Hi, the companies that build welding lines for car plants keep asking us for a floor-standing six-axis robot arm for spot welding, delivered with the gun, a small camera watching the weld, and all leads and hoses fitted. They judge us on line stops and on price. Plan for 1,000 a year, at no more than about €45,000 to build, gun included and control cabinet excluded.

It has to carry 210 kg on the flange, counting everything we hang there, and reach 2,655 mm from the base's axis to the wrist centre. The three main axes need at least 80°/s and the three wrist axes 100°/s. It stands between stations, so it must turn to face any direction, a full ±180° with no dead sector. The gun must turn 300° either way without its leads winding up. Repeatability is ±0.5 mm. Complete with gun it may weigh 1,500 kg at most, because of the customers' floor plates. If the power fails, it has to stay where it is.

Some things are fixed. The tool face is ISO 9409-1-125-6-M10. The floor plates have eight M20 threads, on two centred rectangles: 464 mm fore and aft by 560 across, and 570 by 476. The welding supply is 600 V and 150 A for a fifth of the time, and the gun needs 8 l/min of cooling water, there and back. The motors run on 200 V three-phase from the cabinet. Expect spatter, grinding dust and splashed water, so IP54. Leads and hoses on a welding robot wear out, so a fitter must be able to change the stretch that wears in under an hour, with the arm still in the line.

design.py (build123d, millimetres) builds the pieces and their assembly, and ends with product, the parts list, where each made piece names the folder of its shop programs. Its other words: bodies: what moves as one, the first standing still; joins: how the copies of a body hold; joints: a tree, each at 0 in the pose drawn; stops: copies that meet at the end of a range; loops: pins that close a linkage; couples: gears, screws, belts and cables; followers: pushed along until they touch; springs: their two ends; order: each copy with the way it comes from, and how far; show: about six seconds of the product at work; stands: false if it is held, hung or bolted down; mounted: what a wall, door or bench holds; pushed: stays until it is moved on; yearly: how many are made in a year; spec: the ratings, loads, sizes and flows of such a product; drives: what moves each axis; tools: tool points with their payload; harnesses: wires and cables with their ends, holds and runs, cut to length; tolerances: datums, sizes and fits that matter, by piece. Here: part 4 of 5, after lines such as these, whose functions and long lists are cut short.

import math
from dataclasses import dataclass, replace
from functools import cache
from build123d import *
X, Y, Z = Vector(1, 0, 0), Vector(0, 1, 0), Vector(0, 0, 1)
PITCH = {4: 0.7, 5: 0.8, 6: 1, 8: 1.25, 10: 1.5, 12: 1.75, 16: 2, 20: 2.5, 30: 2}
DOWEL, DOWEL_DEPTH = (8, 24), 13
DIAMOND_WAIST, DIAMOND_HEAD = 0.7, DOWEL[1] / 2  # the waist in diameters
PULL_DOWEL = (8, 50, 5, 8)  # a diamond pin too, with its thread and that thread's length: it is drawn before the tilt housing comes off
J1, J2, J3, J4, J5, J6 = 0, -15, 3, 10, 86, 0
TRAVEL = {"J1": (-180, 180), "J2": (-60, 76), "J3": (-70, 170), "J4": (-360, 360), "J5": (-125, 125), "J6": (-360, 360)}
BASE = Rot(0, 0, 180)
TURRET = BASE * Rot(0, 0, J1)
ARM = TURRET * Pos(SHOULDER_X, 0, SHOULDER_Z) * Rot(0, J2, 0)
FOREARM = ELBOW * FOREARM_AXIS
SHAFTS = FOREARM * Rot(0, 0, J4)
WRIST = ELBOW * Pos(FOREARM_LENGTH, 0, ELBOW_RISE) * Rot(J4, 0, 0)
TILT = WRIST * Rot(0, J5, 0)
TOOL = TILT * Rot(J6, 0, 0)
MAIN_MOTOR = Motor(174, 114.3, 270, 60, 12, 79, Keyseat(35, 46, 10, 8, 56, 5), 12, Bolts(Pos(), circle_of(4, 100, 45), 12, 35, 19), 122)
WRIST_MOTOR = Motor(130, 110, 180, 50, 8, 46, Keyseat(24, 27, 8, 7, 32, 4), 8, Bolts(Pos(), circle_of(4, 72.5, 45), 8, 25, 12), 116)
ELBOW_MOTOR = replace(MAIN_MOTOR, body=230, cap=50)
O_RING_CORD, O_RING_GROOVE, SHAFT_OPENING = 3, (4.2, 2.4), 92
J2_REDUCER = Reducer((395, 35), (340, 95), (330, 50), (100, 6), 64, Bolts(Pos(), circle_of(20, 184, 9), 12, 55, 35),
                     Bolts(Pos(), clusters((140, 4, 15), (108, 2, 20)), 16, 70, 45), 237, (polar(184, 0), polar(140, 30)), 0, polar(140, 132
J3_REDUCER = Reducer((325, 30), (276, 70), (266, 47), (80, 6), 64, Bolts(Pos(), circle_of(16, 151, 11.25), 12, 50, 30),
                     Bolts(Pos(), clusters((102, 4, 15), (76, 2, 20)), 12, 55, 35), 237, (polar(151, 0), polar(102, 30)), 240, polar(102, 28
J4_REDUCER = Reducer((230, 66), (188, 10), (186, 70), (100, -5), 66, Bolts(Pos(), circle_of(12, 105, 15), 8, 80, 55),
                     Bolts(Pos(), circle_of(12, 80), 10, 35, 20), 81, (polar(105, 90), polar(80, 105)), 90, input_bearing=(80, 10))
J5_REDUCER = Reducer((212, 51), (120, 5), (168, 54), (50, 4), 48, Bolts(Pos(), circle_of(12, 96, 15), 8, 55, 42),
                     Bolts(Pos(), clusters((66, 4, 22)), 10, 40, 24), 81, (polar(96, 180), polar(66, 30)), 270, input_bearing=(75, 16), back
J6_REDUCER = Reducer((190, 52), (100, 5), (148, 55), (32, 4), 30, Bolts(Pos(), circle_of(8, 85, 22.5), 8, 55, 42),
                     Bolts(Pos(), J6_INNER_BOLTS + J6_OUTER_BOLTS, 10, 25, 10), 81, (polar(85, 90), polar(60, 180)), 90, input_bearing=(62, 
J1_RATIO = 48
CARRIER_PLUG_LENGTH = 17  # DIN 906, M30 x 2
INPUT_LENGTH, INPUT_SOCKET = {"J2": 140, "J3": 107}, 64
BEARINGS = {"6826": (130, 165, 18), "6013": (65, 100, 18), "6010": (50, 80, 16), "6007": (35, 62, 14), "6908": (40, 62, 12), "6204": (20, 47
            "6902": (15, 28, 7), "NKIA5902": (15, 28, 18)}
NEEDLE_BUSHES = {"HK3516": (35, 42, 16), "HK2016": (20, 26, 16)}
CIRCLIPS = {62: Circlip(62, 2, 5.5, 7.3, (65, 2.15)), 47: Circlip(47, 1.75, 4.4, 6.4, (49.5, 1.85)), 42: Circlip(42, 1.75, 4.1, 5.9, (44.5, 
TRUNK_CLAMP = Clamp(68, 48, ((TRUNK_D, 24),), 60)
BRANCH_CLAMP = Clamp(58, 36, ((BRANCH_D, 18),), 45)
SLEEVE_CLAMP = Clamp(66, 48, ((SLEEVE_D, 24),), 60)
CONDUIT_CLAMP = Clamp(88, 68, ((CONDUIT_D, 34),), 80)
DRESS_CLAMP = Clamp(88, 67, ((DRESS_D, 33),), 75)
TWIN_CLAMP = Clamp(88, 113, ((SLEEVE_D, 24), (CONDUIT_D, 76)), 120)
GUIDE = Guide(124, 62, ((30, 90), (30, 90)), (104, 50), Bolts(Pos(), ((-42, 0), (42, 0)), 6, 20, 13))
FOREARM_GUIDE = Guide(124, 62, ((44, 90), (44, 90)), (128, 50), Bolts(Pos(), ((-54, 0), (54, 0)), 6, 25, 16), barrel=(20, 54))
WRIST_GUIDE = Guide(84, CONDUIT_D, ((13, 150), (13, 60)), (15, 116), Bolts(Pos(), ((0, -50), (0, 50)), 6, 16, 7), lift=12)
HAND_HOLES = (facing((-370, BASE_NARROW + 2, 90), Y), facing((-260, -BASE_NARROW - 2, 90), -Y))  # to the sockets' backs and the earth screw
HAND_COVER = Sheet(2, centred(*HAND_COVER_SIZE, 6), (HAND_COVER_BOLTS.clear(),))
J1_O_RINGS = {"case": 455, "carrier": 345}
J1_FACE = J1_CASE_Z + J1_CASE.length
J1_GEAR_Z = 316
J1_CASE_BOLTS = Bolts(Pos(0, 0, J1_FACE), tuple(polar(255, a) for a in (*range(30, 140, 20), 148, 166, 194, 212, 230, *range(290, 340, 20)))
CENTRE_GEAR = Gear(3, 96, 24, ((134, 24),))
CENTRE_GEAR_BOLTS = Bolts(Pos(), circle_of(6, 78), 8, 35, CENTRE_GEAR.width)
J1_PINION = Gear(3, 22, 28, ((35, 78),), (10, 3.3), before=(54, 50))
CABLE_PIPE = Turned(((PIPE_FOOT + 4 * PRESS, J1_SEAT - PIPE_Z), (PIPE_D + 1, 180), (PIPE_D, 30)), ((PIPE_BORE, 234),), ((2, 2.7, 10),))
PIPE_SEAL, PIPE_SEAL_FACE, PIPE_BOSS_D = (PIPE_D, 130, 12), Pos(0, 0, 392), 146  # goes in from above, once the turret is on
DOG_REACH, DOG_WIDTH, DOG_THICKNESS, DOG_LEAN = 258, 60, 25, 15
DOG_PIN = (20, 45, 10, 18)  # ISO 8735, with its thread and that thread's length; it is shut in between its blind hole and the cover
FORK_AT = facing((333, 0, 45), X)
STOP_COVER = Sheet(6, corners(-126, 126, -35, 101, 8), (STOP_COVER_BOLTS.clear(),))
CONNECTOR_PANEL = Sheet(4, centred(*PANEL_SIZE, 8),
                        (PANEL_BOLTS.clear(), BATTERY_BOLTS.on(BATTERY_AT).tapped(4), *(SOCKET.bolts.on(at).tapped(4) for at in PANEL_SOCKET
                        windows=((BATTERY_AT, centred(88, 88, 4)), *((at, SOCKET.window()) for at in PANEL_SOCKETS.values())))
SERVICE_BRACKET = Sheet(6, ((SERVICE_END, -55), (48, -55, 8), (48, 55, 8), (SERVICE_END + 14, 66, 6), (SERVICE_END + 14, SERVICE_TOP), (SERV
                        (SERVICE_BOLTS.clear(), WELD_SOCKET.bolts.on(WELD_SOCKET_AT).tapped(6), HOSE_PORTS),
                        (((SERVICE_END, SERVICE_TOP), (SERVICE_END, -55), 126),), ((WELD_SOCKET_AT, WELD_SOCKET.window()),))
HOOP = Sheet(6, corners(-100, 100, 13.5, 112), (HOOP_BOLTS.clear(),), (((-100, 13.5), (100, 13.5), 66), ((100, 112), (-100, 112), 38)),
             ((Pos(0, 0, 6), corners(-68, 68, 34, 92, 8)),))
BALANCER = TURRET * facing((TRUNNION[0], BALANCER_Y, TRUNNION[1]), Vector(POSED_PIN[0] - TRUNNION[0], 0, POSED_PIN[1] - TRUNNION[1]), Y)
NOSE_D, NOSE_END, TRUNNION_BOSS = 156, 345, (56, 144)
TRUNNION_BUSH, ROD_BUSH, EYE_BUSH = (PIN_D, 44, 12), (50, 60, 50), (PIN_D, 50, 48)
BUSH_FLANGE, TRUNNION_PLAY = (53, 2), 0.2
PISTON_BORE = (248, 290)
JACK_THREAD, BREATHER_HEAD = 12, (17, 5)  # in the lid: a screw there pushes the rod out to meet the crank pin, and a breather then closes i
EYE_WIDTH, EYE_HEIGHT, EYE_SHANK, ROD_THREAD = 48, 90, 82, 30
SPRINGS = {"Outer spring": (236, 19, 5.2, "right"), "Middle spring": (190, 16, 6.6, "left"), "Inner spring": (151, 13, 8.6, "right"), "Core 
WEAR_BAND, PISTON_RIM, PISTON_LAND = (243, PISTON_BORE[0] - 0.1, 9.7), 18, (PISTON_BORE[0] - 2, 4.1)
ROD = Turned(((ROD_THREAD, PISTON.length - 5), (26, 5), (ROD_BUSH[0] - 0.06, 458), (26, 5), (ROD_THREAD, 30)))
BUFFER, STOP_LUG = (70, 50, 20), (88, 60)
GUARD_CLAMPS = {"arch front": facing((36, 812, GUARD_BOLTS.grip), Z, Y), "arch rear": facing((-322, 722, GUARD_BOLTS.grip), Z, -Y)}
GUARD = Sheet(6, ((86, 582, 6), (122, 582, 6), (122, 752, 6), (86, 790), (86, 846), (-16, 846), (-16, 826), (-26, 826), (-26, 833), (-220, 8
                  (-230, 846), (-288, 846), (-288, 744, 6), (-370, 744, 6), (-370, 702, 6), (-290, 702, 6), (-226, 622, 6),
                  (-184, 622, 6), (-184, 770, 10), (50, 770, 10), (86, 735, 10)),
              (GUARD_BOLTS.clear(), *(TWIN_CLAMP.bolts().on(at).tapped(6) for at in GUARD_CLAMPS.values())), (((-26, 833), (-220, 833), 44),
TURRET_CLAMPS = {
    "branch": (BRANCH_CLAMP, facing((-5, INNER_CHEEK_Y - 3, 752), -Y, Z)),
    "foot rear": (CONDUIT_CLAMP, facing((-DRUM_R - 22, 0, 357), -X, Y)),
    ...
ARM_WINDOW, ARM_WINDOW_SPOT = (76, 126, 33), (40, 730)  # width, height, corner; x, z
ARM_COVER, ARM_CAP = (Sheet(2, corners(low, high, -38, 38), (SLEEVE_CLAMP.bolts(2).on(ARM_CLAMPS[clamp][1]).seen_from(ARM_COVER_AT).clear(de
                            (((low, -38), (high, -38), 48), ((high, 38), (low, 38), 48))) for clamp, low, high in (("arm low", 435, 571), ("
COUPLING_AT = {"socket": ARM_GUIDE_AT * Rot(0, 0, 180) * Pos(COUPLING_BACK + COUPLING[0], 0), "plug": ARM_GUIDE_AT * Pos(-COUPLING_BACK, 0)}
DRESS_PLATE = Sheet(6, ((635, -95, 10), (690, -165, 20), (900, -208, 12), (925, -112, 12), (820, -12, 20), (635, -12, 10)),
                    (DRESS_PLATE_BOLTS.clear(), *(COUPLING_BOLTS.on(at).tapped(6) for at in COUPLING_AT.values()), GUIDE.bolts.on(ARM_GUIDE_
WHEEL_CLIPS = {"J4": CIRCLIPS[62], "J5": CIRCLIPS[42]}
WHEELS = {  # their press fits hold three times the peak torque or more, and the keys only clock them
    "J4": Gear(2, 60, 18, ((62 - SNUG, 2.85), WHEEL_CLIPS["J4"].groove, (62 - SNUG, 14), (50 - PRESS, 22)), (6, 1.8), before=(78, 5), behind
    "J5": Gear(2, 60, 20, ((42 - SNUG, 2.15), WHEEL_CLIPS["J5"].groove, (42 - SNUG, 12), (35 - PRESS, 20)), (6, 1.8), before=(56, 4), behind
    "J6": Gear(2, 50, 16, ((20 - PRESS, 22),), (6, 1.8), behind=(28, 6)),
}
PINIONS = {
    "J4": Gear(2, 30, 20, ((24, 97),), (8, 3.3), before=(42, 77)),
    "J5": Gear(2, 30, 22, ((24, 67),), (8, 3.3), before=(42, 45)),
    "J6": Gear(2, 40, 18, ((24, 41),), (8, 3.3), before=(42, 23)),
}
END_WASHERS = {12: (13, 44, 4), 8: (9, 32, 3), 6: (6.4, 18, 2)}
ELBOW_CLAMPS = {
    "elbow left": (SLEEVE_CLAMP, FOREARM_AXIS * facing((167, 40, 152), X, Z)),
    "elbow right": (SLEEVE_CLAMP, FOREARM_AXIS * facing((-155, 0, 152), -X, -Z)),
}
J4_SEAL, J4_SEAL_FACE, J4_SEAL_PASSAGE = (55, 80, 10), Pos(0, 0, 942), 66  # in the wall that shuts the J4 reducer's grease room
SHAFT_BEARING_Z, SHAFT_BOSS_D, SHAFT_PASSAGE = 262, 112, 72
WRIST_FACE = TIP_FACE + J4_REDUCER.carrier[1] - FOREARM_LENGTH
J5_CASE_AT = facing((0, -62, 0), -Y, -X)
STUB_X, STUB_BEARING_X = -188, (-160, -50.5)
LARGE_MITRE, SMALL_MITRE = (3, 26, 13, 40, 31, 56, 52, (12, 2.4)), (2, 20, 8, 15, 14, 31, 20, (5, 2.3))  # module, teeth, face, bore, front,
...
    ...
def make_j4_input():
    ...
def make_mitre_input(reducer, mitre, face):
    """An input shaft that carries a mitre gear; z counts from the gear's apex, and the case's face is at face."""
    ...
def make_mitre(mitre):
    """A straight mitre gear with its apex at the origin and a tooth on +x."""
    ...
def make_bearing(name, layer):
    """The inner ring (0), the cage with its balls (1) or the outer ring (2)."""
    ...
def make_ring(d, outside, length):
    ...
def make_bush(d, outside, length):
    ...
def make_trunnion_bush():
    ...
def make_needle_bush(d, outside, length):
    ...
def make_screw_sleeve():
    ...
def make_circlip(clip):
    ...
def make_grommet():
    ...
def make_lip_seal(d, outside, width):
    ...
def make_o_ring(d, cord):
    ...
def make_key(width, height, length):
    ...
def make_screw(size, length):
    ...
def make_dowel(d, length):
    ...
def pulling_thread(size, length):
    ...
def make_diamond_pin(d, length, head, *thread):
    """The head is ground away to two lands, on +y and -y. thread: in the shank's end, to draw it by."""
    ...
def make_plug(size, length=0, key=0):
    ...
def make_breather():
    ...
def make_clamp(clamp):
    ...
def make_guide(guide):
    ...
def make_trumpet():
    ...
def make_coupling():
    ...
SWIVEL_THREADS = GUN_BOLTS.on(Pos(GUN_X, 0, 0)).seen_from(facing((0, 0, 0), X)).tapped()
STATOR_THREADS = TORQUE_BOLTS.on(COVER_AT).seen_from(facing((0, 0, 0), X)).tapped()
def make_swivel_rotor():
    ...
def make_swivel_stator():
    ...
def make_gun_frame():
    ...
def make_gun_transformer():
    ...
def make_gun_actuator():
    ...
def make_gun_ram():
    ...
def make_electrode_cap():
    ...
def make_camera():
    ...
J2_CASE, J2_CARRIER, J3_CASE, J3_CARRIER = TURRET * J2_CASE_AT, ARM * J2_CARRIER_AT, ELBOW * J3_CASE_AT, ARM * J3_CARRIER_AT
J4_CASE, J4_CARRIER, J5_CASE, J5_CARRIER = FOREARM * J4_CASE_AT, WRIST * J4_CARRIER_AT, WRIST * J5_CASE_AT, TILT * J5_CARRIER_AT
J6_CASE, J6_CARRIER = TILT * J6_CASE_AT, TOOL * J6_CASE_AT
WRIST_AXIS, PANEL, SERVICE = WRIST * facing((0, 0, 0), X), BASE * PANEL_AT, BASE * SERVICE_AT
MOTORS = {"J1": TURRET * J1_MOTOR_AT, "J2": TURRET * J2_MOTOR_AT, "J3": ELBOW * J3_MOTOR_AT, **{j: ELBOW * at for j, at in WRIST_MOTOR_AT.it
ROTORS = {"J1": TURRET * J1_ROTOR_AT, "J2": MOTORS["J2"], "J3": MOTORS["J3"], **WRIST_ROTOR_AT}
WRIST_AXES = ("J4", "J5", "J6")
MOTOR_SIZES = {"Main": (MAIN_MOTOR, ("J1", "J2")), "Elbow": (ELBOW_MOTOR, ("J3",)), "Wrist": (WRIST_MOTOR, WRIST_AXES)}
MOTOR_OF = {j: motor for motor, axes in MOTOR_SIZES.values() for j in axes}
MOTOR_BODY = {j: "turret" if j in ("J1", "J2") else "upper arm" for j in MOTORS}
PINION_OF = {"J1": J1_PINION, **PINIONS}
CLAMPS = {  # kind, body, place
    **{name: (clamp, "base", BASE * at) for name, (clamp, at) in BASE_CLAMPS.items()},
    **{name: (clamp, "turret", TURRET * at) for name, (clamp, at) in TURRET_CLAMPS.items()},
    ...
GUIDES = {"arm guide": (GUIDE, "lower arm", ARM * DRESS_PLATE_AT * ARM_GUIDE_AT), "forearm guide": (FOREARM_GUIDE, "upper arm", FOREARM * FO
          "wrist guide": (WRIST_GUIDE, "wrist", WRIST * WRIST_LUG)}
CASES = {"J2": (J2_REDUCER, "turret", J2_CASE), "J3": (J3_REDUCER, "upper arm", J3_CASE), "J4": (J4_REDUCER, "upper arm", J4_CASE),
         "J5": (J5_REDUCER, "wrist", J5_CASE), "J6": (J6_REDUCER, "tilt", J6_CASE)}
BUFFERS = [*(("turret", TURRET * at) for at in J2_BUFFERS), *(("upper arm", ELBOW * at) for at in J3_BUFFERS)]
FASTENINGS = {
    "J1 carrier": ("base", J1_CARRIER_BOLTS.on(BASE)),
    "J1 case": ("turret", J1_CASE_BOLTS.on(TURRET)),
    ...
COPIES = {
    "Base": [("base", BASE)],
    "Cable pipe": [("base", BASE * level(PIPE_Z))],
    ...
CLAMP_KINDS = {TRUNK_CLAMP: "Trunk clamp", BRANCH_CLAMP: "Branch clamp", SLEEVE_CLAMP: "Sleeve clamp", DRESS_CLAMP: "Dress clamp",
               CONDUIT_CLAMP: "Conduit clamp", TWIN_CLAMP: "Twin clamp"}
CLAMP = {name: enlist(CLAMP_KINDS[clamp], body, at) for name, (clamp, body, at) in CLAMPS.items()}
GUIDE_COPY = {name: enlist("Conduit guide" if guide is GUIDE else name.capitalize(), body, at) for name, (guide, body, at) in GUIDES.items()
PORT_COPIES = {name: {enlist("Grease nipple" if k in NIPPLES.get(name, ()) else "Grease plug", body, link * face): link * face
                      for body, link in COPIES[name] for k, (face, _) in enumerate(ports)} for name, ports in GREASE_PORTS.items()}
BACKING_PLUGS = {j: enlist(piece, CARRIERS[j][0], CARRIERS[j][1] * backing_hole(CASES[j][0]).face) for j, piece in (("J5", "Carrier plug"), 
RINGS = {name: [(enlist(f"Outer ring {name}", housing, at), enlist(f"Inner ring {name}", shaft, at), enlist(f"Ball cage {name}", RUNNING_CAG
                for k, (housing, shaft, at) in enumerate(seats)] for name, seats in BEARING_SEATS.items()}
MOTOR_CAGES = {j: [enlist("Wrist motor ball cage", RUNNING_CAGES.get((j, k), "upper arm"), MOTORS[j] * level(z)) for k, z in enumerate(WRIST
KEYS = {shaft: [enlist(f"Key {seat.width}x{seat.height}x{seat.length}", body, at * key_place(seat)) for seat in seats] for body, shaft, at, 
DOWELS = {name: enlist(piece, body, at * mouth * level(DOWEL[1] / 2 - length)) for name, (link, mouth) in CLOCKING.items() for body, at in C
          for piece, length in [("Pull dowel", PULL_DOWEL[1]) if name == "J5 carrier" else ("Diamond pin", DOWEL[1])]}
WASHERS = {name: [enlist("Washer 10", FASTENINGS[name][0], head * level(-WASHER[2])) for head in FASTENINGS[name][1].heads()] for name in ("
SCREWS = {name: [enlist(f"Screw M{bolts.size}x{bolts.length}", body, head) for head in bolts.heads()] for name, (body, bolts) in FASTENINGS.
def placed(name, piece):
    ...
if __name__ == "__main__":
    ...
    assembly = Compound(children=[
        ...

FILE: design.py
        *placed("J6 reducer case", make_reducer_case(J6_REDUCER)),  # J6 reducer case
        *placed("J2 O-ring", make_o_ring(J2_REDUCER.pilot[0] - 3.6, 2)),  # J2 O-ring
        *placed("J3 O-ring", make_o_ring(J3_REDUCER.pilot[0] - 3.6, 2)),  # J3 O-ring
        *placed("J4 O-ring", make_o_ring(J4_REDUCER.pilot[0] - 3.6, 2)),  # J4 O-ring
        *placed("J5 O-ring", make_o_ring(J5_REDUCER.pilot[0] - 3.6, 2)),  # J5 O-ring
        *placed("J6 O-ring", make_o_ring(J6_REDUCER.pilot[0] - 3.6, 2)),  # J6 O-ring
        *placed("J2 reducer carrier", make_reducer_carrier(J2_REDUCER)),  # J2 reducer carrier
        *placed("J3 reducer carrier", make_reducer_carrier(J3_REDUCER)),  # J3 reducer carrier
        *placed("J4 reducer carrier", make_reducer_carrier(J4_REDUCER, hollow=True)),  # J4 reducer carrier
        *placed("J5 reducer carrier", make_reducer_carrier(J5_REDUCER)),  # J5 reducer carrier
        *placed("J6 reducer carrier", make_reducer_carrier(J6_REDUCER)),  # J6 reducer carrier
        *placed("J2 reducer input", make_main_input(J2_REDUCER, INPUT_LENGTH["J2"])),  # J2 reducer input
        *placed("J3 reducer input", make_main_input(J3_REDUCER, INPUT_LENGTH["J3"])),  # J3 reducer input
        *placed("J4 reducer input", make_j4_input()),  # J4 reducer input
        *placed("Carrier plug", make_plug(J5_REDUCER.backing, CARRIER_PLUG_LENGTH, key=17)),  # Carrier plug
        *placed("J5 reducer input", make_mitre_input(J5_REDUCER, LARGE_MITRE, -J5_CASE_AT.position.Y)),  # J5 reducer input
        *placed("J6 reducer input", make_mitre_input(J6_REDUCER, SMALL_MITRE, TILT_FACE - CROSS_X)),  # J6 reducer input
        *placed("Lower arm", make_lower_arm()),  # Lower arm
        *placed("Grommet", make_grommet()),  # Grommet
        *placed("Arm cover", make_arm_cover()),  # Arm cover
        *placed("Arm cap", make_arm_cap()),  # Arm cap
        *placed("Dress plate", make_dress_plate()),  # Dress plate
        *placed("Dress socket", make_coupling()),  # Dress socket
        *placed("Dress plug", make_coupling()),  # Dress plug
        *placed("Crank pin", make_crank_pin()),  # Crank pin
        *placed("Trunnion pin", make_trunnion_pin()),  # Trunnion pin
        *placed("Balancer barrel", make_balancer_barrel()),  # Balancer barrel
        *placed("Balancer lid", make_balancer_lid()),  # Balancer lid
        *placed("Breather", make_breather()),  # Breather
        *placed("Trunnion bush", make_trunnion_bush()),  # Trunnion bush
        *placed("Rod bush", make_bush(*ROD_BUSH)),  # Rod bush
        *placed("Outer spring", make_outer_spring()),  # Outer spring
        *placed("Middle spring", make_middle_spring()),  # Middle spring
        *placed("Inner spring", make_inner_spring()),  # Inner spring
        *placed("Core spring", make_core_spring()),  # Core spring
        *placed("Balancer rod", make_balancer_rod()),  # Balancer rod
        *placed("Piston", make_piston()),  # Piston
        *placed("Wear band", make_ring(*WEAR_BAND)),  # Wear band
        *placed("Rod eye", make_rod_eye()),  # Rod eye
        *placed("Eye bush", make_bush(*EYE_BUSH)),  # Eye bush
        *placed("Elbow housing", make_elbow_housing()),  # Elbow housing
        *placed("Forearm", make_forearm()),  # Forearm
        *placed("Dowel", make_dowel(*DOWEL)),  # Dowel
        *placed("Diamond pin", make_diamond_pin(*DOWEL, DIAMOND_HEAD)),  # Diamond pin
        *placed("Pull dowel", make_diamond_pin(*PULL_DOWEL[:2], DIAMOND_HEAD, *PULL_DOWEL[2:])),  # Pull dowel
        *placed("J4 shaft", make_j4_shaft()),  # J4 shaft
        *placed("J5 shaft", make_j5_shaft()),  # J5 shaft
        *placed("J6 shaft", make_j6_shaft()),  # J6 shaft
        *placed("J4 wheel", make_j4_wheel()),  # J4 wheel
        *placed("J5 wheel", make_j5_wheel()),  # J5 wheel
        *placed("J6 wheel", make_j6_wheel()),  # J6 wheel
        *placed("J4 wheel circlip", make_circlip(WHEEL_CLIPS["J4"])),  # J4 wheel circlip
        *placed("J5 wheel circlip", make_circlip(WHEEL_CLIPS["J5"])),  # J5 wheel circlip
        *placed("Needle bush HK3516", make_needle_bush(*NEEDLE_BUSHES["HK3516"])),  # Needle bush HK3516
        *placed("Needle bush HK2016", make_needle_bush(*NEEDLE_BUSHES["HK2016"])),  # Needle bush HK2016
        *placed("J4 seal", make_lip_seal(*J4_SEAL)),  # J4 seal
        *placed("Wrist body", make_wrist_body()),  # Wrist body
        *placed("Cartridge", make_cartridge()),  # Cartridge
        *placed("Quill", make_quill()),  # Quill
        *placed("Stub shaft", make_stub_shaft()),  # Stub shaft
        *placed("Large mitre gear", make_mitre(LARGE_MITRE)),  # Large mitre gear
        *placed("Small mitre gear", make_mitre(SMALL_MITRE)),  # Small mitre gear
        *placed("Shim 40", make_ring(*SHIMS[40])),  # Shim 40
        *placed("Shim 15", make_ring(*SHIMS[15])),  # Shim 15
        *placed("Cross shaft", make_cross_shaft()),  # Cross shaft
        *placed("Circlip", make_circlip(CIRCLIPS[47])),  # Circlip
        *placed("Wrist seal", make_lip_seal(*WRIST_SEAL)),  # Wrist seal
        *placed("Cross gear", make_cross_gear()),  # Cross gear
        *placed("Tilt housing", make_tilt_housing()),  # Tilt housing
        *placed("Gear case", make_gear_case()),  # Gear case
        *placed("Cross seal", make_lip_seal(*CROSS_SEAL)),  # Cross seal
        *placed("Gear cover", make_gear_cover()),  # Gear cover
        *placed("Wrist box", make_wrist_box()),  # Wrist box
        *placed("Tool flange", make_tool_flange()),  # Tool flange
        *placed("Flange dowel", make_dowel(*FLANGE_DOWEL)),  # Flange dowel
        *placed("Insulating disc", make_insulating_disc()),  # Insulating disc
        *placed("Insulating sleeve", make_screw_sleeve()),  # Insulating sleeve
        *placed("Swivel rotor", make_swivel_rotor()),  # Swivel rotor
        *placed("Swivel stator", make_swivel_stator()),  # Swivel stator
        *placed("Gun frame", make_gun_frame()),  # Gun frame
        *placed("Gun transformer", make_gun_transformer()),  # Gun transformer
        *placed("Gun actuator", make_gun_actuator()),  # Gun actuator
        *placed("Gun ram", make_gun_ram()),  # Gun ram
        *placed("Electrode cap", make_electrode_cap()),  # Electrode cap
        *placed("Camera plate", make_camera_plate()),  # Camera plate
        *placed("Camera dowel", make_dowel(*CAMERA_DOWEL)),  # Camera dowel
        *placed("Camera diamond pin", make_diamond_pin(*CAMERA_DOWEL, CAMERA_DOWEL[1] / 2)),  # Camera diamond pin
        *placed("Camera", make_camera()),  # Camera
        *placed("Conduit guide", make_guide(GUIDE)),  # Conduit guide
        *placed("Forearm guide", make_guide(FOREARM_GUIDE)),  # Forearm guide
        *placed("Wrist guide", make_guide(WRIST_GUIDE)),  # Wrist guide
        *placed("Trumpet", make_trumpet()),  # Trumpet
        *placed("Trunk clamp", make_clamp(TRUNK_CLAMP)),  # Trunk clamp
        *placed("Sleeve clamp", make_clamp(SLEEVE_CLAMP)),  # Sleeve clamp
        *placed("Branch clamp", make_clamp(BRANCH_CLAMP)),  # Branch clamp
        *placed("Conduit clamp", make_clamp(CONDUIT_CLAMP)),  # Conduit clamp
        *placed("Dress clamp", make_clamp(DRESS_CLAMP)),  # Dress clamp
        *placed("Twin clamp", make_clamp(TWIN_CLAMP)),  # Twin clamp
        *placed("Outer ring 6826", make_bearing("6826", 2)),  # Outer ring 6826
        *placed("Ball cage 6826", make_bearing("6826", 1)),  # Ball cage 6826
        *placed("Inner ring 6826", make_bearing("6826", 0)),  # Inner ring 6826
        *placed("Outer ring 6013", make_bearing("6013", 2)),  # Outer ring 6013
        *placed("Ball cage 6013", make_bearing("6013", 1)),  # Ball cage 6013
        *placed("Inner ring 6013", make_bearing("6013", 0)),  # Inner ring 6013
        *placed("Outer ring 6010", make_bearing("6010", 2)),  # Outer ring 6010
        *placed("Ball cage 6010", make_bearing("6010", 1)),  # Ball cage 6010
        *placed("Inner ring 6010", make_bearing("6010", 0)),  # Inner ring 6010
        *placed("Outer ring 6007", make_bearing("6007", 2)),  # Outer ring 6007
        *placed("Ball cage 6007", make_bearing("6007", 1)),  # Ball cage 6007
        *placed("Inner ring 6007", make_bearing("6007", 0)),  # Inner ring 6007
        *placed("Outer ring 6004", make_bearing("6004", 2)),  # Outer ring 6004
        *placed("Ball cage 6004", make_bearing("6004", 1)),  # Ball cage 6004
        *placed("Inner ring 6004", make_bearing("6004", 0)),  # Inner ring 6004
        *placed("Outer ring 6908", make_bearing("6908", 2)),  # Outer ring 6908
        *placed("Ball cage 6908", make_bearing("6908", 1)),  # Ball cage 6908
        *placed("Inner ring 6908", make_bearing("6908", 0)),  # Inner ring 6908
        *placed("Outer ring 6902", make_bearing("6902", 2)),  # Outer ring 6902
        *placed("Ball cage 6902", make_bearing("6902", 1)),  # Ball cage 6902
        *placed("Inner ring 6902", make_bearing("6902", 0)),  # Inner ring 6902
        *placed("Outer ring NKIA5902", make_bearing("NKIA5902", 2)),  # Outer ring NKIA5902
        *placed("Ball cage NKIA5902", make_bearing("NKIA5902", 1)),  # Ball cage NKIA5902
        *placed("Inner ring NKIA5902", make_bearing("NKIA5902", 0)),  # Inner ring NKIA5902
        *placed("Outer ring 6204", make_bearing("6204", 2)),  # Outer ring 6204
        *placed("Ball cage 6204", make_bearing("6204", 1)),  # Ball cage 6204
        *placed("Inner ring 6204", make_bearing("6204", 0)),  # Inner ring 6204
        *placed("Key 12x6x22", make_key(12, 6, 22)),  # Key 12x6x22
        *placed("Key 6x4x28", make_key(6, 4, 28)),  # Key 6x4x28
        *placed("Key 6x4x16", make_key(6, 4, 16)),  # Key 6x4x16
        *placed("Key 5x5x14", make_key(5, 5, 14)),  # Key 5x5x14
        *placed("Screw M4x8", make_screw(4, 8)),  # Screw M4x8
        *placed("Screw M5x16", make_screw(5, 16)),  # Screw M5x16
        *placed("Screw M6x12", make_screw(6, 12)),  # Screw M6x12
        *placed("Screw M6x16", make_screw(6, 16)),  # Screw M6x16
        *placed("Screw M6x20", make_screw(6, 20)),  # Screw M6x20
        *placed("Screw M6x25", make_screw(6, 25)),  # Screw M6x25
        *placed("Screw M6x45", make_screw(6, 45)),  # Screw M6x45
        *placed("Screw M6x60", make_screw(6, 60)),  # Screw M6x60
        *placed("Screw M6x75", make_screw(6, 75)),  # Screw M6x75
        *placed("Screw M6x80", make_screw(6, 80)),  # Screw M6x80
        *placed("Screw M6x120", make_screw(6, 120)),  # Screw M6x120
        *placed("Screw M8x20", make_screw(8, 20)),  # Screw M8x20
        *placed("Screw M8x25", make_screw(8, 25)),  # Screw M8x25
        *placed("Screw M8x35", make_screw(8, 35)),  # Screw M8x35
        *placed("Screw M8x55", make_screw(8, 55)),  # Screw M8x55
        *placed("Screw M8x80", make_screw(8, 80)),  # Screw M8x80
        *placed("Screw M10x20", make_screw(10, 20)),  # Screw M10x20
        *placed("Screw M10x25", make_screw(10, 25)),  # Screw M10x25
        *placed("Screw M10x35", make_screw(10, 35)),  # Screw M10x35
        *placed("Screw M10x40", make_screw(10, 40)),  # Screw M10x40
        *placed("Screw M10x70", make_screw(10, 70)),  # Screw M10x70
        *placed("Screw M12x35", make_screw(12, 35)),  # Screw M12x35
        *placed("Screw M12x40", make_screw(12, 40)),  # Screw M12x40
        *placed("Screw M12x50", make_screw(12, 50)),  # Screw M12x50
        *placed("Screw M12x55", make_screw(12, 55)),  # Screw M12x55
        *placed("Screw M16x70", make_screw(16, 70)),  # Screw M16x70
        *placed("Screw M16x110", make_screw(16, 110)),  # Screw M16x110
    ])

# ---------------------------------------------------------------- pieces

YELLOW, GREY, DARK, BLACK = "#d9d000 paint", "#77777a paint", "#4c4c4e paint", "#1c1c20 paint"
IRON, GEAR_STEEL, SHAFT_STEEL, SHEET_STEEL = "ductile iron", "case-hardening steel 16MnCr5", "alloy steel 42CrMo4", "mild steel S235"


def point(place, *at):
    return [round(v, 3) for v in (place * Pos(*at)).position]


def way(place, *along):
    return [round(v, 6) for v in (place * Pos(*(along or (0, 0, 1)))).position - place.position]


def thread(size, start, end, male=False):
    return {"male": male, "d": size, "pitch": PITCH[size], "from": start, "to": end}


def threads(*groups):
    return [thread(h.thread, point(h.face, x, y, 0), point(h.face, x, y, -h.tapped)) for h in groups if h.thread for x, y in h.spots]


def made(name, material, finish, *holes):
    listed = threads(*HOLES.get(name, ()), *JIG_HOLES.get(name, ()), *holes)
    return name, {"folder": name.lower().replace(" ", "_"), "material": material, "finish": finish, "threads": listed}


def bought(name, what, finish, kg=None, *holes, **more):
    return name, {"bought": what, "finish": finish, **({"grams": 1000 * kg} if kg else {}), "threads": threads(*holes), **more}


SERVO = {"Main": "AC servo motor 5.5 kW 200 V, 30 N m, 4000 rpm, with 90 V spring brake and absolute encoder",
         "Elbow": "AC servo motor 5 kW 200 V, 28 N m, 4000 rpm, with 90 V spring brake and absolute encoder",
         "Wrist": "AC servo motor 2.5 kW 200 V, 12 N m, 4000 rpm, with 90 V spring brake and absolute encoder"}
CARRIED_INPUT = "a keyed input shaft in two ball bearings, for a gear that pushes with 2 kN"
GEARING = {  # name; kg of case, carrier and input
    "J1": (f"hollow cycloidal reducer 4900 N m, {J1_RATIO}:1, with main bearings and lip seal", 48, 72, 3),
    "J2": (f"cycloidal reducer 7000 N m, {J2_REDUCER.ratio}:1, with main bearings and lip seal", 18, 78, 2.5),
    "J3": (f"cycloidal reducer 5500 N m at 10 rpm, 4900 at 15, {J3_REDUCER.ratio}:1, with main bearings and lip seal", 11, 42, 2),
    "J4": (f"hollow cycloidal reducer 1600 N m, {J4_REDUCER.ratio}:1, with main bearings and lip seal", 8, 11, 0.9),
    "J5": (f"cycloidal reducer 1400 N m, {J5_REDUCER.ratio}:1, with main bearings, lip seal and {CARRIED_INPUT}", 6.5, 7.5, 0.7),
    "J6": (f"cycloidal reducer 800 N m, {J6_REDUCER.ratio}:1, with main bearings, lip seal and {CARRIED_INPUT}", 5, 6, 0.3),
}
SCREW_CLASS = "12.9"  # the reducers and the forearm hold on their links by this class's preload
DIAMOND_PIN = "hardened diamond locating pin, shank ground to p6, head to g6"
BEARING_KINDS = {name: f"deep groove ball bearing {name}-2RS C3" for name in BEARINGS} | {"NKIA5902": "combined needle roller and angular contact ball bearing NKIA 5902"}
GUN_UNIT = "C-type servo spot welding gun 4.5 kN, with 90 kVA inverter transformer, braked ball screw actuator, and one water circuit through transformer and electrodes"
SWIVEL_UNIT = "tool swivel: slip ring with 3 ways of 600 V 150 A and 18 of 250 V 6 A, three-way rotary union for water and air, and an insulated torque arm"

SHEETS = {"Connector panel": (CONNECTOR_PANEL, GREY), "Service bracket": (SERVICE_BRACKET, GREY), "Hoop": (HOOP, GREY), "Hand cover": (HAND_COVER, GREY), "Guard": (GUARD, YELLOW),
          "Arm cover": (ARM_COVER, YELLOW), "Dress plate": (DRESS_PLATE, YELLOW), "Gear cover": (GEAR_COVER, YELLOW), "Wrist box": (WRIST_BOX, YELLOW),
          "Camera plate": (CAMERA_PLATE, DARK), "Stop cover": (STOP_COVER, GREY), "Arm cap": (ARM_CAP, YELLOW)}

PIECES = dict([
    made("Base", "cast iron", GREY),
    *(made(name, IRON, YELLOW) for name in ("Turret", "Lower arm", "Elbow housing", "Wrist body", "Tilt housing", "Balancer barrel", "Balancer lid")),
    *(made(name, "aluminium A356", YELLOW) for name in ("Forearm", "Gear case")),
    made("Stop dog", "structural steel S355", "blackened steel"),
    *(made(name, SHEET_STEEL, finish, *sheet.holes) for name, (sheet, finish) in SHEETS.items()),
    *(made(name, GEAR_STEEL, "steel") for name in ("Centre gear", "Cross gear", *(f"{j} pinion" for j in PINION_OF), *(f"{j} wheel" for j in WHEELS))),
    *(made(name, SHAFT_STEEL, "steel") for name in ("J4 shaft", "J5 shaft", "J6 shaft", "Quill", "Stub shaft", "Cross shaft")),
    *(made(name, SHAFT_STEEL, "blackened steel") for name in ("Trunnion pin", "Crank pin", "Tool flange")),
    *(made(name, "steel C45", "blackened steel") for name in ("Cable pipe", "Cartridge", "Piston")),
    made("Balancer rod", SHAFT_STEEL, "chrome"),
    made("Rod eye", "steel C45", YELLOW),
    made("Pipe liner", "acetal (POM)", "black plastic"),
    made("Insulating disc", "phenolic laminate", "black plastic"),
    *(made(name, "spring steel", "blackened steel") for name in SPRINGS),
    *(row for size, motor, kg in (("Main", MAIN_MOTOR, (21, 0.8, 6.2)), ("Elbow", ELBOW_MOTOR, (18.5, 0.8, 5.5)), ("Wrist", WRIST_MOTOR, (9, 0.5, 2.5))) for row in (
        bought(f"{size} motor", SERVO[size], BLACK, kg[0]), bought(f"{size} encoder", SERVO[size], "#b01010 plastic", kg[1]),
        bought(f"{size} rotor", SERVO[size], "steel", kg[2], rotor_thread(motor)),
        (f"{size} motor O-ring", {"bought": f"ORING {motor.o_ring}x{O_RING_CORD}", "material": "rubber NBR"}))),
    bought("J1 reducer case", GEARING["J1"][0], BLACK, GEARING["J1"][1], J1_CASE_BOLTS.tapped(18)),
    bought("J1 reducer carrier", GEARING["J1"][0], "steel", GEARING["J1"][2]),
    bought("J1 reducer input", GEARING["J1"][0], "steel", GEARING["J1"][3], CENTRE_GEAR_BOLTS.on(level(J1_GEAR_Z)).tapped(12)),
    *(row for j, (reducer, _, _) in CASES.items() for row in (
        bought(f"{j} reducer case", GEARING[j][0], YELLOW if j in ("J3", "J5") else BLACK, GEARING[j][1]),
        bought(f"{j} reducer carrier", GEARING[j][0], "blackened steel", GEARING[j][2], *carrier_threads(reducer)),
        bought(f"{j} reducer input", GEARING[j][0], "steel", GEARING[j][3]),
        (f"{j} O-ring", {"bought": f"ORING {reducer.pilot[0] - 3.6:g}x2", "material": "rubber NBR"}))),
    *((f"J1 {part} O-ring", {"bought": f"ORING {d}x{O_RING_CORD}", "material": "rubber NBR"}) for part, d in J1_O_RINGS.items()),
    bought("Wrist motor ball cage", SERVO["Wrist"], "steel", 0.08),
    *(bought(f"{part} {name}", "{}, {} x {} x {}".format(BEARING_KINDS[name], *sizes), "steel")
      for name, sizes in BEARINGS.items() for part in ("Outer ring", "Ball cage", "Inner ring")),
    *(bought(name, f"hardened mitre bevel gear, module {mitre[0]}, {mitre[1]} teeth, bore {mitre[3]} ground to P6", "steel")
      for name, mitre in (("Large mitre gear", LARGE_MITRE), ("Small mitre gear", SMALL_MITRE))),
    *(bought(name, "self-lubricating bronze plain bush {} x {} x {}".format(*sizes), "bronze", material="phosphor bronze")
      for name, sizes in (("Rod bush", ROD_BUSH), ("Eye bush", EYE_BUSH))),
    bought("Trunnion bush", "self-lubricating bronze plain bush {} x {} x {}, flange {} x {}".format(*TRUNNION_BUSH, *BUSH_FLANGE), "bronze", material="phosphor bronze"),
    *(bought(name, "lip seal DIN 3760 {} x {} x {}".format(*sizes), "black rubber", material="rubber NBR")
      for name, sizes in (("Pipe seal", PIPE_SEAL), ("J4 seal", J4_SEAL), ("Wrist seal", WRIST_SEAL), ("Cross seal", CROSS_SEAL))),
    *(bought(f"Needle bush {name}", "drawn cup needle bush {}-2RS, {} x {} x {}".format(name, *sizes), "steel") for name, sizes in NEEDLE_BUSHES.items()),
    *(bought(f"Shim {d}", f"shim ring DIN 988, {d} x {outside} x {thickness}", "steel") for d, (_, outside, thickness) in SHIMS.items()),
    bought("Wear band", f"split piston guide band for a {PISTON_BORE[0]} bore, {WEAR_BAND[2]} x 2.5, bronze-filled", "brown plastic", material="PTFE", flexible=True),
    bought("Insulating sleeve", "flanged insulating sleeve for M10, glass epoxy", "black plastic", material="phenolic laminate"),
    ("Washer 10", {"bought": "ISO7089 M10"}),
    *(bought(f"Washer {size}", "steel washer {} x {} x {}".format(*sizes), "steel") for size, sizes in END_WASHERS.items()),
    *(bought(name, f"parallel key {name[4:]}", "steel") for name in COPIES if name.startswith("Key ")),
    *((name, {"bought": f"ISO4762 {name[6:]} {SCREW_CLASS}", "finish": "blackened steel"}) for name in COPIES if name.startswith("Screw ")),
    ("Bulkhead nut", {"bought": "ISO4035 M16"}),
    bought("Earth lock washer", "serrated lock washer DIN 6798 A, 6.4", "zinc steel"),
    *(bought(name, f"internal circlip DIN 472, {clip.d} x {clip.thickness}", "blackened steel", material="spring steel", flexible=True)
      for name, clip in (("Circlip", CIRCLIPS[47]), *((f"{j} wheel circlip", clip) for j, clip in WHEEL_CLIPS.items()))),
    bought("Grommet", "oval rubber grommet {} x {}".format(*ARM_WINDOW), "black rubber", material="rubber NBR"),
    *((name, {"bought": "ISO2338 {}x{}".format(*sizes)}) for name, sizes in (("Dowel", DOWEL), ("Flange dowel", FLANGE_DOWEL), ("Camera dowel", CAMERA_DOWEL))),
    *(bought(name, "{}, {} x {}".format(DIAMOND_PIN, *sizes), "steel") for name, sizes in (("Diamond pin", DOWEL), ("Camera diamond pin", CAMERA_DOWEL))),
    *(bought(name, "{}, {} x {}".format(what, *sizes), "steel", None, pulling_thread(*sizes[2:]))
      for name, what, sizes in (("Pull dowel", f"{DIAMOND_PIN}, with pulling thread", PULL_DOWEL), ("Stop pin", "dowel pin with pulling thread, ISO 8735", DOG_PIN))),
    *(bought(name, "split block cable clamp for " + " and ".join(f"{d} mm" for d, _ in clamp.bores), "#d9d000 plastic", material="PA6") for clamp, name in CLAMP_KINDS.items()),
    bought("Conduit guide", "hinged guide ring for robot conduit", "#38383c plastic", material="PA6"),
    bought("Forearm guide", "hinged guide ring with sliding barrel for robot conduit", "#55555a plastic", material="PA6"),
    bought("Wrist guide", "dress pack clamping ring with trumpet", "#c8c8c8 plastic", material="PA6"),
    bought("Trumpet", "dress pack clamping ring with trumpet", "#202022 plastic", material="PA6"),
    bought("Buffer", "stop pad {} x {} x {}, urethane on a steel back".format(*BUFFER), "black plastic", 0.2),
    bought("Breather", "sintered breather stopper, M12", "bronze", threads=[thread(JACK_THREAD, [0, 0, 0], [0, 0, -JACK_THREAD], True)]),
    bought("Grease nipple", "grease nipple DIN 71412 A, M8", "zinc steel", threads=[thread(PORT_THREAD, [0, 0, 0], [0, 0, -7], True)]),
    bought("Grease plug", "hexagon socket pipe stopper, M8, with sealant", "zinc steel", threads=[thread(PORT_THREAD, [0, 0, 0], [0, 0, -PORT_THREAD], True)]),
    bought("Carrier plug", "hexagon socket pipe stopper, M30 x 2, with sealant", "zinc steel",
           threads=[thread(J5_REDUCER.backing, [0, 0, 0], [0, 0, -CARRIER_PLUG_LENGTH], True)]),
    bought("Drain plug", "hexagon socket pipe stopper, M12, with sealant", "zinc steel", threads=[thread(J1_DRAIN.thread, [0, 0, 0], [0, 0, -J1_DRAIN.thread], True)]),
    bought("Socket", "heavy-duty bulkhead connector, size 24 B, with modular inserts: supply inlet from the cabinet", DARK, 0.35),
    bought("Weld socket", "heavy-duty bulkhead connector, size 16 B, IP65 with back shell and gland, with modular inserts: supply inlet from the weld inverter", DARK, 0.3),
    *(bought(f"Dress {half}", "dress pack multi-coupling, IP65: 3 contacts of 600 V 150 A, 18 of 250 V 6 A, 3 fluid ways, and conduit fittings", YELLOW, 0.8) for half in COUPLING_AT),
    bought("Battery box", "panel battery box with four 1.5 V D cells and a 0.5 A fuse", "black plastic", 0.8),
    bought("Hose coupling", "M16 bulkhead quick coupling for water or air, with a hose fitting behind", "#1f7a35 paint", 0.2, threads=[thread(16, [0, 0, 0], [0, 0, -16], True)]),
    bought("Swivel rotor", SWIVEL_UNIT, BLACK, 11, SWIVEL_THREADS),
    bought("Swivel stator", SWIVEL_UNIT, BLACK, 9, STATOR_THREADS),
    bought("Gun frame", GUN_UNIT, DARK, 42, CAMERA_BOLTS.tapped()),
    bought("Gun transformer", GUN_UNIT, DARK, 30),
    bought("Gun actuator", GUN_UNIT, DARK, 12),
    bought("Gun ram", GUN_UNIT, DARK, 2.5),
    bought("Electrode cap", "electrode cap ISO 5821, {} x {}".format(*CAP), "copper", material="copper"),
    bought("Camera", "CCD camera with C-mount lens in a protective housing, 12 V 3 W", "#c8323c paint", 0.9, CAMERA_SCREWS.tapped()),
])
PIECES["Balancer rod"]["threads"] = [thread(ROD_THREAD, [0, 0, end], [0, 0, abs(end - ROD.outside[0][1])], True) for end in (0, ROD.length)]

BODIES = {"base": []}
for piece_name, piece_copies in COPIES.items():
    for number, (body_name, _) in enumerate(piece_copies, 1):
        BODIES.setdefault(body_name, []).append(f"{piece_name}-{number}")

PRESSED = [
    ("Cable pipe-1", "Base-1"), ("Pipe liner-1", "Cable pipe-1"), ("Pipe seal-1", "Turret-1"), ("Cross seal-1", "Gear case-1"), ("Cartridge-1", "Wrist body-1"),
    ("Trunnion bush-1", "Balancer barrel-1"), ("Trunnion bush-2", "Balancer barrel-1"), ("Rod bush-1", "Balancer barrel-1"), ("Eye bush-1", "Rod eye-1"),
    ("Dowel-1", "Elbow housing-1"), ("Diamond pin-1", "Elbow housing-1"), ("Dowel-2", "Tilt housing-1"), ("Diamond pin-2", "Tilt housing-1"), ("Flange dowel-1", "Tool flange-1"),
    ("Flange dowel-2", "Swivel rotor-1"), ("Camera dowel-1", "Gun frame-1"), ("Camera diamond pin-1", "Gun frame-1"), ("Stop pin-1", "Base-1"),
    *((DOWELS[name], f"{link}-1") for name, (link, _) in CLOCKING.items()),
    ("J4 seal-1", "Forearm-1"), ("Wrist seal-1", "Wrist body-1"), ("Needle bush HK3516-1", "J4 shaft-1"), ("Needle bush HK2016-1", "J5 shaft-1"),
    *((f"{j} wheel-1", f"{j} shaft-1") for j in WRIST_AXES),
    ("Large mitre gear-1", "Quill-1"), ("Large mitre gear-2", "J5 reducer input-1"), ("Small mitre gear-1", "Stub shaft-1"),
    ("Small mitre gear-2", "Cross shaft-1"), ("Small mitre gear-3", "Cross shaft-2"), ("Small mitre gear-4", "J6 reducer input-1"),
    ("Electrode cap-1", "Gun frame-1"), ("Electrode cap-2", "Gun ram-1"), ("Inner ring 6826-1", "J1 reducer input-1"),
    *((key, shaft) for shaft, keys in KEYS.items() for key in keys),
    *(pair for name, seats in {
        "6010": [("Forearm-1", "J4 shaft-1")], "6007": [("J4 wheel-1", "J5 shaft-1")], "6004": [("J5 wheel-1", "J6 shaft-1")],
        "6908": [("Cartridge-1", "Quill-1")] * 2, "6902": [("Quill-1", "Stub shaft-1")], "NKIA5902": [("Quill-1", "Stub shaft-1")],
        "6013": [("Gear case-1", "Wrist body-1")], "6204": [("Wrist body-1", "Cross shaft-1")] * 2 + [("Tilt housing-1", "Cross shaft-2")] * 2,
    }.items() for rings, seat in zip(RINGS[name], seats) for pair in zip(rings, seat)),
]
SNAPPED = [("Circlip-1", "Wrist body-1"), ("Circlip-2", "Tilt housing-1"), ("Grommet-1", "Lower arm-1"), ("Grommet-2", "Lower arm-1"),
           *((f"{j} wheel circlip-1", f"{j} wheel-1") for j in WHEEL_CLIPS), ("Wear band-1", "Piston-1")]

# ---------------------------------------------------------------- motion


def hinge(name, on, moves, place, axis=(0, 0, 1), **more):
    return {"name": name, "type": "hinge", "on": on, "moves": moves, "at": point(place), "axis": way(place, *axis), **more}


def in_line(place, *bodies):
    """Bodies that turn about one axis, each on the one before."""
    return [hinge(body, on, body, place) for on, body in zip(bodies, bodies[1:])]


def travel(joint, angle):
    return [limit - angle for limit in TRAVEL[joint]]


def geared(follows, drive, ratio, follower, driver, **more):
    return {"follows": follows, "drive": drive, "ratio": ratio, "between": [follower, driver], **more}


JOINTS = [
    hinge("J1", "base", "turret", BASE * level(J1_FACE), range=travel("J1", J1)),
    hinge("J2", "turret", "lower arm", J2_CASE, range=travel("J2", J2)),
    hinge("J3", "lower arm", "upper arm", J3_CASE, -Z, range=travel("J3", J3)),
    hinge("J4", "upper arm", "wrist", J4_CASE * level(30), range=travel("J4", J4)),
    hinge("J5", "wrist", "tilt", J5_CASE * level(30), -Z, range=travel("J5", J5)),
    hinge("J6", "tilt", "tool", J6_CASE * level(30), range=travel("J6", J6)),
    {"name": "gun", "type": "slide", "on": "tool", "moves": "electrode", "at": point(GUN, 440, 0, ELECTRODE_Z), "axis": way(GUN, *X), "range": [-50, GUN_OPENING]},
    hinge("stop dog", "base", "stop dog", BASE * FORK_AT, range=[-2 * DOG_LEAN, 0]),
    hinge("balancer", "turret", "balancer", BALANCER, X),
    {"name": "rod", "type": "slide", "on": "balancer", "moves": "rod", "at": point(BALANCER, 0, 0, NOSE_END), "axis": way(BALANCER), "range": [-14, 228]},
    hinge("centre gear", "turret", "centre gear", TURRET * level(J1_FACE)),
    *(hinge(f"{j} rotor", MOTOR_BODY[j], f"{j} rotor", ROTORS[j]) for j in ("J1", "J2", "J3", "J4")),
    *in_line(ROTORS["J5"], "upper arm", "J5 rotor with J4", "J5 rotor"),
    *in_line(ROTORS["J6"], "upper arm", "J6 rotor with J4", "J6 rotor with J5", "J6 rotor"),
    hinge("J4 shaft", "upper arm", "J4 shaft", SHAFTS * level(SHAFT_BEARING_Z)),
    hinge("J5 shaft", "wrist", "J5 shaft", WRIST_AXIS * level(WRIST_FACE)),
    hinge("J5 input", "wrist", "J5 input", J5_CASE),
    *in_line(WRIST_AXIS * level(STUB_BEARING_X[0]), "wrist", "J6 shaft with J5", "J6 shaft"),
    *in_line(CROSS_AT[0] * level(CROSS_BEARING_Y[0]), "wrist", "cross shaft with J5", "first cross shaft"),
    hinge("second cross shaft", "tilt", "second cross shaft", CROSS_AT[1] * level(CROSS_BEARING_Y[0])),
    hinge("J6 input", "tilt", "J6 input", J6_CASE),
]
FIRST_STAGE = {"J1": CENTRE_GEAR.teeth / J1_PINION.teeth, "J2": 1, "J3": 1, **{j: WHEELS[j].teeth / PINIONS[j].teeth for j in WRIST_AXES}}
COUPLES = [
    geared("centre gear", "J1", J1_RATIO, "J1 reducer input-1", "J1 reducer carrier-1", unit=True),
    geared("J1 rotor", "centre gear", FIRST_STAGE["J1"], "J1 pinion-1", "Centre gear-1"),
    *(geared(follows, j, CASES[j][0].ratio, f"{j} reducer input-1", f"{j} reducer carrier-1", unit=True)
      for j, follows in (("J2", "J2 rotor"), ("J3", "J3 rotor"), ("J4", "J4 shaft"), ("J5", "J5 input"), ("J6", "J6 input"))),
    geared("J5 shaft", "J5 input", 1, "Large mitre gear-1", "Large mitre gear-2"),
    geared("second cross shaft", "J6 input", -1, "Small mitre gear-3", "Small mitre gear-4"),
    geared("first cross shaft", "second cross shaft", -1, "Cross gear-1", "Cross gear-2"),
    geared("J6 shaft", "first cross shaft", 1, "Small mitre gear-1", "Small mitre gear-2"),
    *(geared(f"{j} rotor", f"{j} shaft", -FIRST_STAGE[j], f"{j} pinion-1", f"{j} wheel-1") for j in WRIST_AXES),
    *(geared(f"{j} rotor with J4", "J4", -FIRST_STAGE[j], f"{j} pinion-1", f"{j} wheel-1") for j in ("J5", "J6")),
    geared("cross shaft with J5", "J5", 1, "Cross gear-1", "Cross gear-2"),
    geared("J6 shaft with J5", "cross shaft with J5", 1, "Small mitre gear-1", "Small mitre gear-2"),
    geared("J6 rotor with J5", "J6 shaft with J5", -FIRST_STAGE["J6"], "J6 pinion-1", "J6 wheel-1"),
]
# Rated and peak N m, degrees a second. Gun and swivel are part of the 210 kg payload.
# With it on the flange, J2 holds about 6,000 N m at most beside the balancer, and J3 4,900.
# The amplifier caps J6's peak, as the swivel's sleeved screws grip only 1,400 N m.
RATINGS = {"J1": (4900, 12000, 95), "J2": (6000, 17000, 90), "J3": (5500, 12000, 95), "J4": (1450, 3600, 120), "J5": (1400, 3400, 120), "J6": (800, 1000, 190)}
DRIVES = [
    *({"joint": j, "by": [f"{size} motor-{k}", f"{size} rotor-{k}"], **dict(zip(("rated", "peak", "speed"), RATINGS[j])), "brake": True,
       **{"J5": {"with": "J4"}, "J6": {"with": "J5"}}.get(j, {})}  # the J6 motor turns with J4 as well as with J5
      for size, (_, axes) in MOTOR_SIZES.items() for k, j in enumerate(axes, 1)),
    {"joint": "gun", "by": ["Gun actuator-1", "Gun ram-1"], "rated": 4500, "peak": 6000, "speed": 200, "brake": True},
]

# ---------------------------------------------------------------- order of assembly


def put(copies, place, along, distance):
    return {"put": [copies] if isinstance(copies, str) else list(copies), "from": way(place, *along), "travel": distance}


def screw(*names, reach=25):
    return [put(SCREWS[name], FASTENINGS[name][1].face, Z, FASTENINGS[name][1].length + reach) for name in names]


def screw_from_aside(name, reach=5):
    bolts = FASTENINGS[name][1]
    return [{"put": [copy], "path": [way(bolts.face, 0, 0, bolts.length + reach), way(bolts.face, *spot, 0)]}
            for copies in (WASHERS.get(name, ()), SCREWS[name]) for copy, spot in zip(copies, bolts.spots)]


def clock(*names):
    return [put(DOWELS[name], COPIES[CLOCKING[name][0]][0][1] * DOWEL_HOLES[name].face, Z, DOWEL_HOLES[name].depth + DOWEL[1]) for name in names]


def group(name, first, *steps):
    return {"group": name, "steps": [{"put": [first] if isinstance(first, str) else list(first)}, *steps]}


def reducer_parts(j):
    return [f"{j} reducer {part}-1" for part in ("case", "carrier", "input") if part != "input" or j in WRIST_AXES]


def fit_reducer(j, *steps):
    at = CASES[j][2]
    return [group(f"{j} reducer", reducer_parts(j), put(f"{j} O-ring-1", at, -Z, 130), *steps), put(f"@{j} reducer", at, Z, 150), *screw(f"{j} case")]


def fit_mitre_reducer(j, gear):
    """The mitre gear is pressed on at the bench, with the input standing on a pin through the carrier, so no force passes through its bearings."""
    at = CASES[j][2]
    return fit_reducer(j, put(gear, at, -Z, 40), put(BACKING_PLUGS[j], at, Z, 30))


def fit_motor(j):
    size, k = next((size, axes.index(j) + 1) for size, (_, axes) in MOTOR_SIZES.items() if j in axes)
    steps = [put(f"{size} motor O-ring-{k}", MOTORS[j], Z, 100)]
    if j in PINION_OF:
        steps += [put(f"{j} pinion-1", MOTORS[j], Z, 100), put(f"Washer {MOTOR_OF[j].end_thread}-{k}", MOTORS[j], Z, 20), *screw(f"{j} pinion")]
    else:
        steps += [put(f"{j} reducer input-1", MOTORS[j], Z, 80), *screw(f"{j} input", reach=90)]
    return [group(f"{j} motor", [f"{size} {part}-{k}" for part in ("motor", "encoder", "rotor")] + MOTOR_CAGES.get(j, []), *steps), put(f"@{j} motor", MOTORS[j], -Z, 480), *screw(f"{j} motor")]


def fit_clamps(*names):
    return [step for name in names for step in (put(CLAMP[name], CLAMPS[name][2], Z, 110), *screw(name))]


def fit_buffers(*numbers):
    return [step for k in numbers for step in (put(f"Buffer-{k}", BUFFERS[k - 1][1], Z, 40), *screw(f"buffer {k}"))]


def close_ports(name):
    return [put(copy, face, Z, 30) for copy, face in PORT_COPIES[name].items()]


def cross_shaft(k):
    at, (inner, outer) = CROSS_AT[k], RINGS["6204"][2 * k:2 * k + 2]
    return [group(f"cross shaft {k + 1}", f"Cross shaft-{k + 1}", put(inner, at, -Z, 50), put(outer, at, Z, 70), put(f"Shim 15-{k + 2}", at, -Z, 30),
                  put(KEYS[f"Cross shaft-{k + 1}"], at, X, 20), put(f"Small mitre gear-{k + 2}", at, -Z, 30)),
            put(f"@cross shaft {k + 1}", at, Z, 120), put(f"Circlip-{k + 1}", at, Z, 50)]


def cross_gear(k):
    return [put(f"Cross gear-{k}", TILT, Y, 60), put(f"Washer 8-{len(WRIST_AXES) + k}", TILT, Y, 30), *screw(f"cross gear {k}")]


ORDER = [
    {"put": ["Base-1"]}, put("Cable pipe-1", BASE, Z, 50), *clock("J1 carrier"), put("Drain plug-1", BASE, -Y, 30),
    put("Stop pin-1", BASE, X, 60), put("Stop dog-1", BASE, X, 40), put("Stop cover-1", BASE, X, 30), *screw("stop cover"),
    group("J1 reducer", reducer_parts("J1"), put("J1 carrier O-ring-1", BASE, -Z, 20), put("J1 case O-ring-1", BASE, Z, 110)),
    put("@J1 reducer", BASE, Z, 230), *screw("J1 carrier"),
    # The bearing is pressed on at the bench, with the input standing on the press's table.
    group("centre gear", "J1 reducer input-1", put("Centre gear-1", BASE, Z, 100), *screw("centre gear"), put(RINGS["6826"][0], BASE, Z, 60)),
    put("@centre gear", BASE, Z, 190),
    group("turret", "Turret-1", *clock("J1 case", "J2 case"), *fit_buffers(1, 2)), put("@turret", BASE, Z, 170), *screw("J1 case"),
    put("Pipe seal-1", BASE, Z, 40), {"put": ["Pipe liner-1"], "path": [way(BASE, 0, 0, CABLE_PIPE.length + 1), way(TURRET, 0, 150, 0)]}, *close_ports("Turret"),
    *fit_motor("J1"), *fit_reducer("J2"), *fit_motor("J2"),
    group("lower arm", "Lower arm-1", *clock("J2 carrier", "J3 carrier"), *close_ports("Lower arm")), put("@lower arm", ARM, Y, 130), *screw("J2 carrier"),
    group("rod", "Balancer rod-1", put("Piston-1", BALANCER, -Z, 50), put("Wear band-1", BALANCER, -Z, 30)),
    group("eye", "Rod eye-1", put("Eye bush-1", BALANCER, X, 60)),
    group("balancer", "Balancer barrel-1", put("Trunnion bush-1", BALANCER, X, 30), put("Trunnion bush-2", BALANCER, -X, 30), put("Rod bush-1", BALANCER, Z, 80),
          put([f"{name}-1" for name in SPRINGS], BALANCER, -Z, 470), put("@rod", BALANCER, -Z, 580), put("@eye", BALANCER, Z, 50),
          put("Balancer lid-1", BALANCER, -Z, 30), *screw("lid")),
    put("@balancer", BALANCER, -Z, 620),
    put("Trunnion pin-1", TURRET, Y, 70), put("Trunnion pin-2", TURRET, -Y, 70), put("Crank pin-1", ARM, Y, 140), *screw("trunnion 1", "trunnion 2", "crank pin"),
    put("Breather-1", BALANCER, -Z, 30),
    group("outer shaft", "J4 shaft-1", put("Needle bush HK3516-1", SHAFTS, Z, 30), put(RINGS["6010"][0], SHAFTS, -Z, 50), put(KEYS["J4 shaft-1"], SHAFTS, X, 20)),
    group("middle shaft", "J5 shaft-1", put("Needle bush HK2016-1", SHAFTS, Z, 30), put(RINGS["6007"][0], SHAFTS, -Z, 50), put(KEYS["J5 shaft-1"], SHAFTS, X, 20)),
    group("inner shaft", "J6 shaft-1", put(RINGS["6004"][0], SHAFTS, -Z, 50), put(KEYS["J6 shaft-1"], SHAFTS, X, 20)),
    group("forearm", "Forearm-1", put("@outer shaft", SHAFTS, -Z, 860), put(["Washer 6-1", "Washer 6-2", "Washer 6-3"], SHAFTS, -Z, 110), *screw("retainer"),
          put("J4 wheel-1", SHAFTS, -Z, 110), put("J4 seal-1", SHAFTS, Z, 100),
          put("@middle shaft", SHAFTS, -Z, 930), put("J4 wheel circlip-1", SHAFTS, -Z, 70), put("J5 wheel-1", SHAFTS, -Z, 70),
          put("@inner shaft", SHAFTS, -Z, 960), put("J5 wheel circlip-1", SHAFTS, -Z, 40), put("J6 wheel-1", SHAFTS, -Z, 40), *close_ports("Forearm")),
    fit_reducer("J3")[0], fit_motor("J3")[0],
    group("elbow", "Elbow housing-1", *clock("J3 case"), *fit_buffers(3, 4), *fit_reducer("J3")[1:], *fit_motor("J3")[1:], put(["Dowel-1", "Diamond pin-1"], FOREARM, Z, 30),
          *close_ports("Elbow housing")),
    put("@elbow", ARM, -Y, 80), *screw("J3 carrier"),
    put("@forearm", FOREARM, Z, 140), *screw_from_aside("forearm", 50),
    *fit_motor("J4"), *fit_motor("J5"), *fit_motor("J6"), *clock("J4 case"), *fit_reducer("J4"),
    group("stub", "Stub shaft-1", put(RINGS["NKIA5902"][0], WRIST, X, 50), put("Shim 15-1", WRIST, X, 30), put(KEYS["Stub shaft-1"], WRIST, Y, 20),
          put("Small mitre gear-1", WRIST, X, 30)),
    group("quill", "Quill-1", put(RINGS["6908"][1], WRIST, X, 50), put("Shim 40-1", WRIST, X, 40), put(KEYS["Quill-1"], WRIST, Y, 20), put("Large mitre gear-1", WRIST, X, 40),
          put("@stub", WRIST, X, 170), put(RINGS["6902"][0], WRIST, -X, 80)),
    group("cartridge", "Cartridge-1", put("@quill", WRIST, X, 180), put(RINGS["6908"][0], WRIST, -X, 40)),
    cross_shaft(0)[0], cross_shaft(1)[0],
    group("wrist", "Wrist body-1", put("@cartridge", WRIST, -X, 240), *cross_shaft(0)[1:], put("Wrist seal-1", WRIST, Y, 50), *clock("J4 carrier", "J5 case"),
          *close_ports("Wrist body")),
    put("@wrist", WRIST, X, 120), *screw_from_aside("J4 carrier"),
    *fit_mitre_reducer("J5", "Large mitre gear-2"),
    group("tilt housing", "Tilt housing-1", *cross_shaft(1)[1:], put(["Dowel-2", "Diamond pin-2"], TILT, Y, 30), *clock("J6 case"), *close_ports("Tilt housing")),
    {"put": ["@tilt housing"], "path": [way(TILT, 0, -5, 0), way(TILT, 240, 0, 0)]}, *clock("J5 carrier"), *screw("J5 carrier"),

    *fit_mitre_reducer("J6", "Small mitre gear-4"),
    group("gear case", "Gear case-1", put(RINGS["6013"][0], TILT, -Y, 40), put("Cross seal-1", TILT, -Y, 20)),
    put("@gear case", TILT, Y, 70), *screw("gear case"), *cross_gear(1), *cross_gear(2),
    group("flange", "Tool flange-1", *clock("J6 carrier"), put("Flange dowel-1", TOOL, X, 30)), put("@flange", TOOL, X, 30), *screw("J6 carrier"),
    put("Insulating disc-1", TOOL, X, 40), group("swivel", ["Swivel rotor-1", "Swivel stator-1"], put("Flange dowel-2", TOOL, -X, 30)), put("@swivel", TOOL, X, 40),
    put([f"Insulating sleeve-{k + 1}" for k in range(len(SWIVEL_BOLTS.spots))], TOOL, X, 170), put(WASHERS["swivel"], TOOL, X, 130), *screw("swivel", reach=130),
    put("Gear cover-1", TILT, Y, 90), *screw("gear cover", "torque arm"), *close_ports("Gear case"),
    put([f"Gun {part}-1" for part in ("frame", "transformer", "actuator", "ram")], TOOL, X, 40), *(put(copy, TOOL, X, 60) for copy in SCREWS["gun"]),
    put("Electrode cap-1", TOOL, -X, 20), put("Electrode cap-2", TOOL, X, 20), put(["Camera dowel-1", "Camera diamond pin-1"], TOOL, Y, 30),
    group("camera", "Camera plate-1", put("Camera-1", TOOL, Z, 30), *screw("camera")), put("@camera", TOOL, Y, 100), *screw("camera plate"),
    put("Guard-1", TURRET, -Y, 200), *screw("guard"), put("Grommet-1", ARM, -Y, 40), put("Grommet-2", ARM, Y, 40),
    put("Dress plate-1", ARM, Y, 70), *screw("dress plate"), put(["Dress socket-1", "Dress plug-1"], ARM, Y, 60), *screw("dress socket", "dress plug", reach=90),
    put("Hoop-1", BASE, Z, 30), *screw("hoop"),
    put("Service bracket-1", SERVICE, Z, 140), *screw("service bracket"),
    put(["Weld socket-1", "Hose coupling-1", "Hose coupling-2", "Hose coupling-3"], BASE, -X, 80), *screw("weld socket"),
    put(["Bulkhead nut-1", "Bulkhead nut-2", "Bulkhead nut-3"], BASE, X, 40),
    # The harnesses are laid here. Then the split clamps close round them, and the base and the covers are shut last.
    put("Earth lock washer-1", BASE, Y, 90), put("Earth lock washer-2", ARM, Y, 30), put("Earth lock washer-3", BASE, -Y, 190), *screw("earth", "arm earth", "screen earth", reach=160),
    put(CLAMP["trunk"], BASE, -Y, 190), *screw("trunk", reach=130),
    *fit_clamps("dress in", *TURRET_CLAMPS, *GUARD_CLAMPS, "loop head", *ELBOW_CLAMPS),
    put([CLAMP["arm low"], CLAMP["arm high"]], ARM, Y, 60), put(["Arm cover-1", "Arm cap-1"], ARM, Y, 70), *screw("arm low", "arm high"),
    *(step for name, (guide, _, at) in GUIDES.items() for step in (put([GUIDE_COPY[name], *["Trumpet-1"] * (guide is WRIST_GUIDE)], at, Z, 60), *screw(name))),
    put(CLAMP["wrist box"], TILT, Y, 80), put("Wrist box-1", TILT, Y, 90), *screw("wrist box"),
    group("panel", "Connector panel-1", put(["Socket-1", "Socket-2", "Battery box-1"], PANEL, Z, 60), *screw("power socket", "signal socket", "battery box")),
    put("@panel", PANEL, Z, 160), *screw("panel"),
    *(step for k, at in enumerate(HAND_HOLES, 1) for step in (put(f"Hand cover-{k}", BASE * at, Z, 40), *screw(f"hand cover {k}"))),
]
WIRED_AFTER = "Bulkhead nut-3"
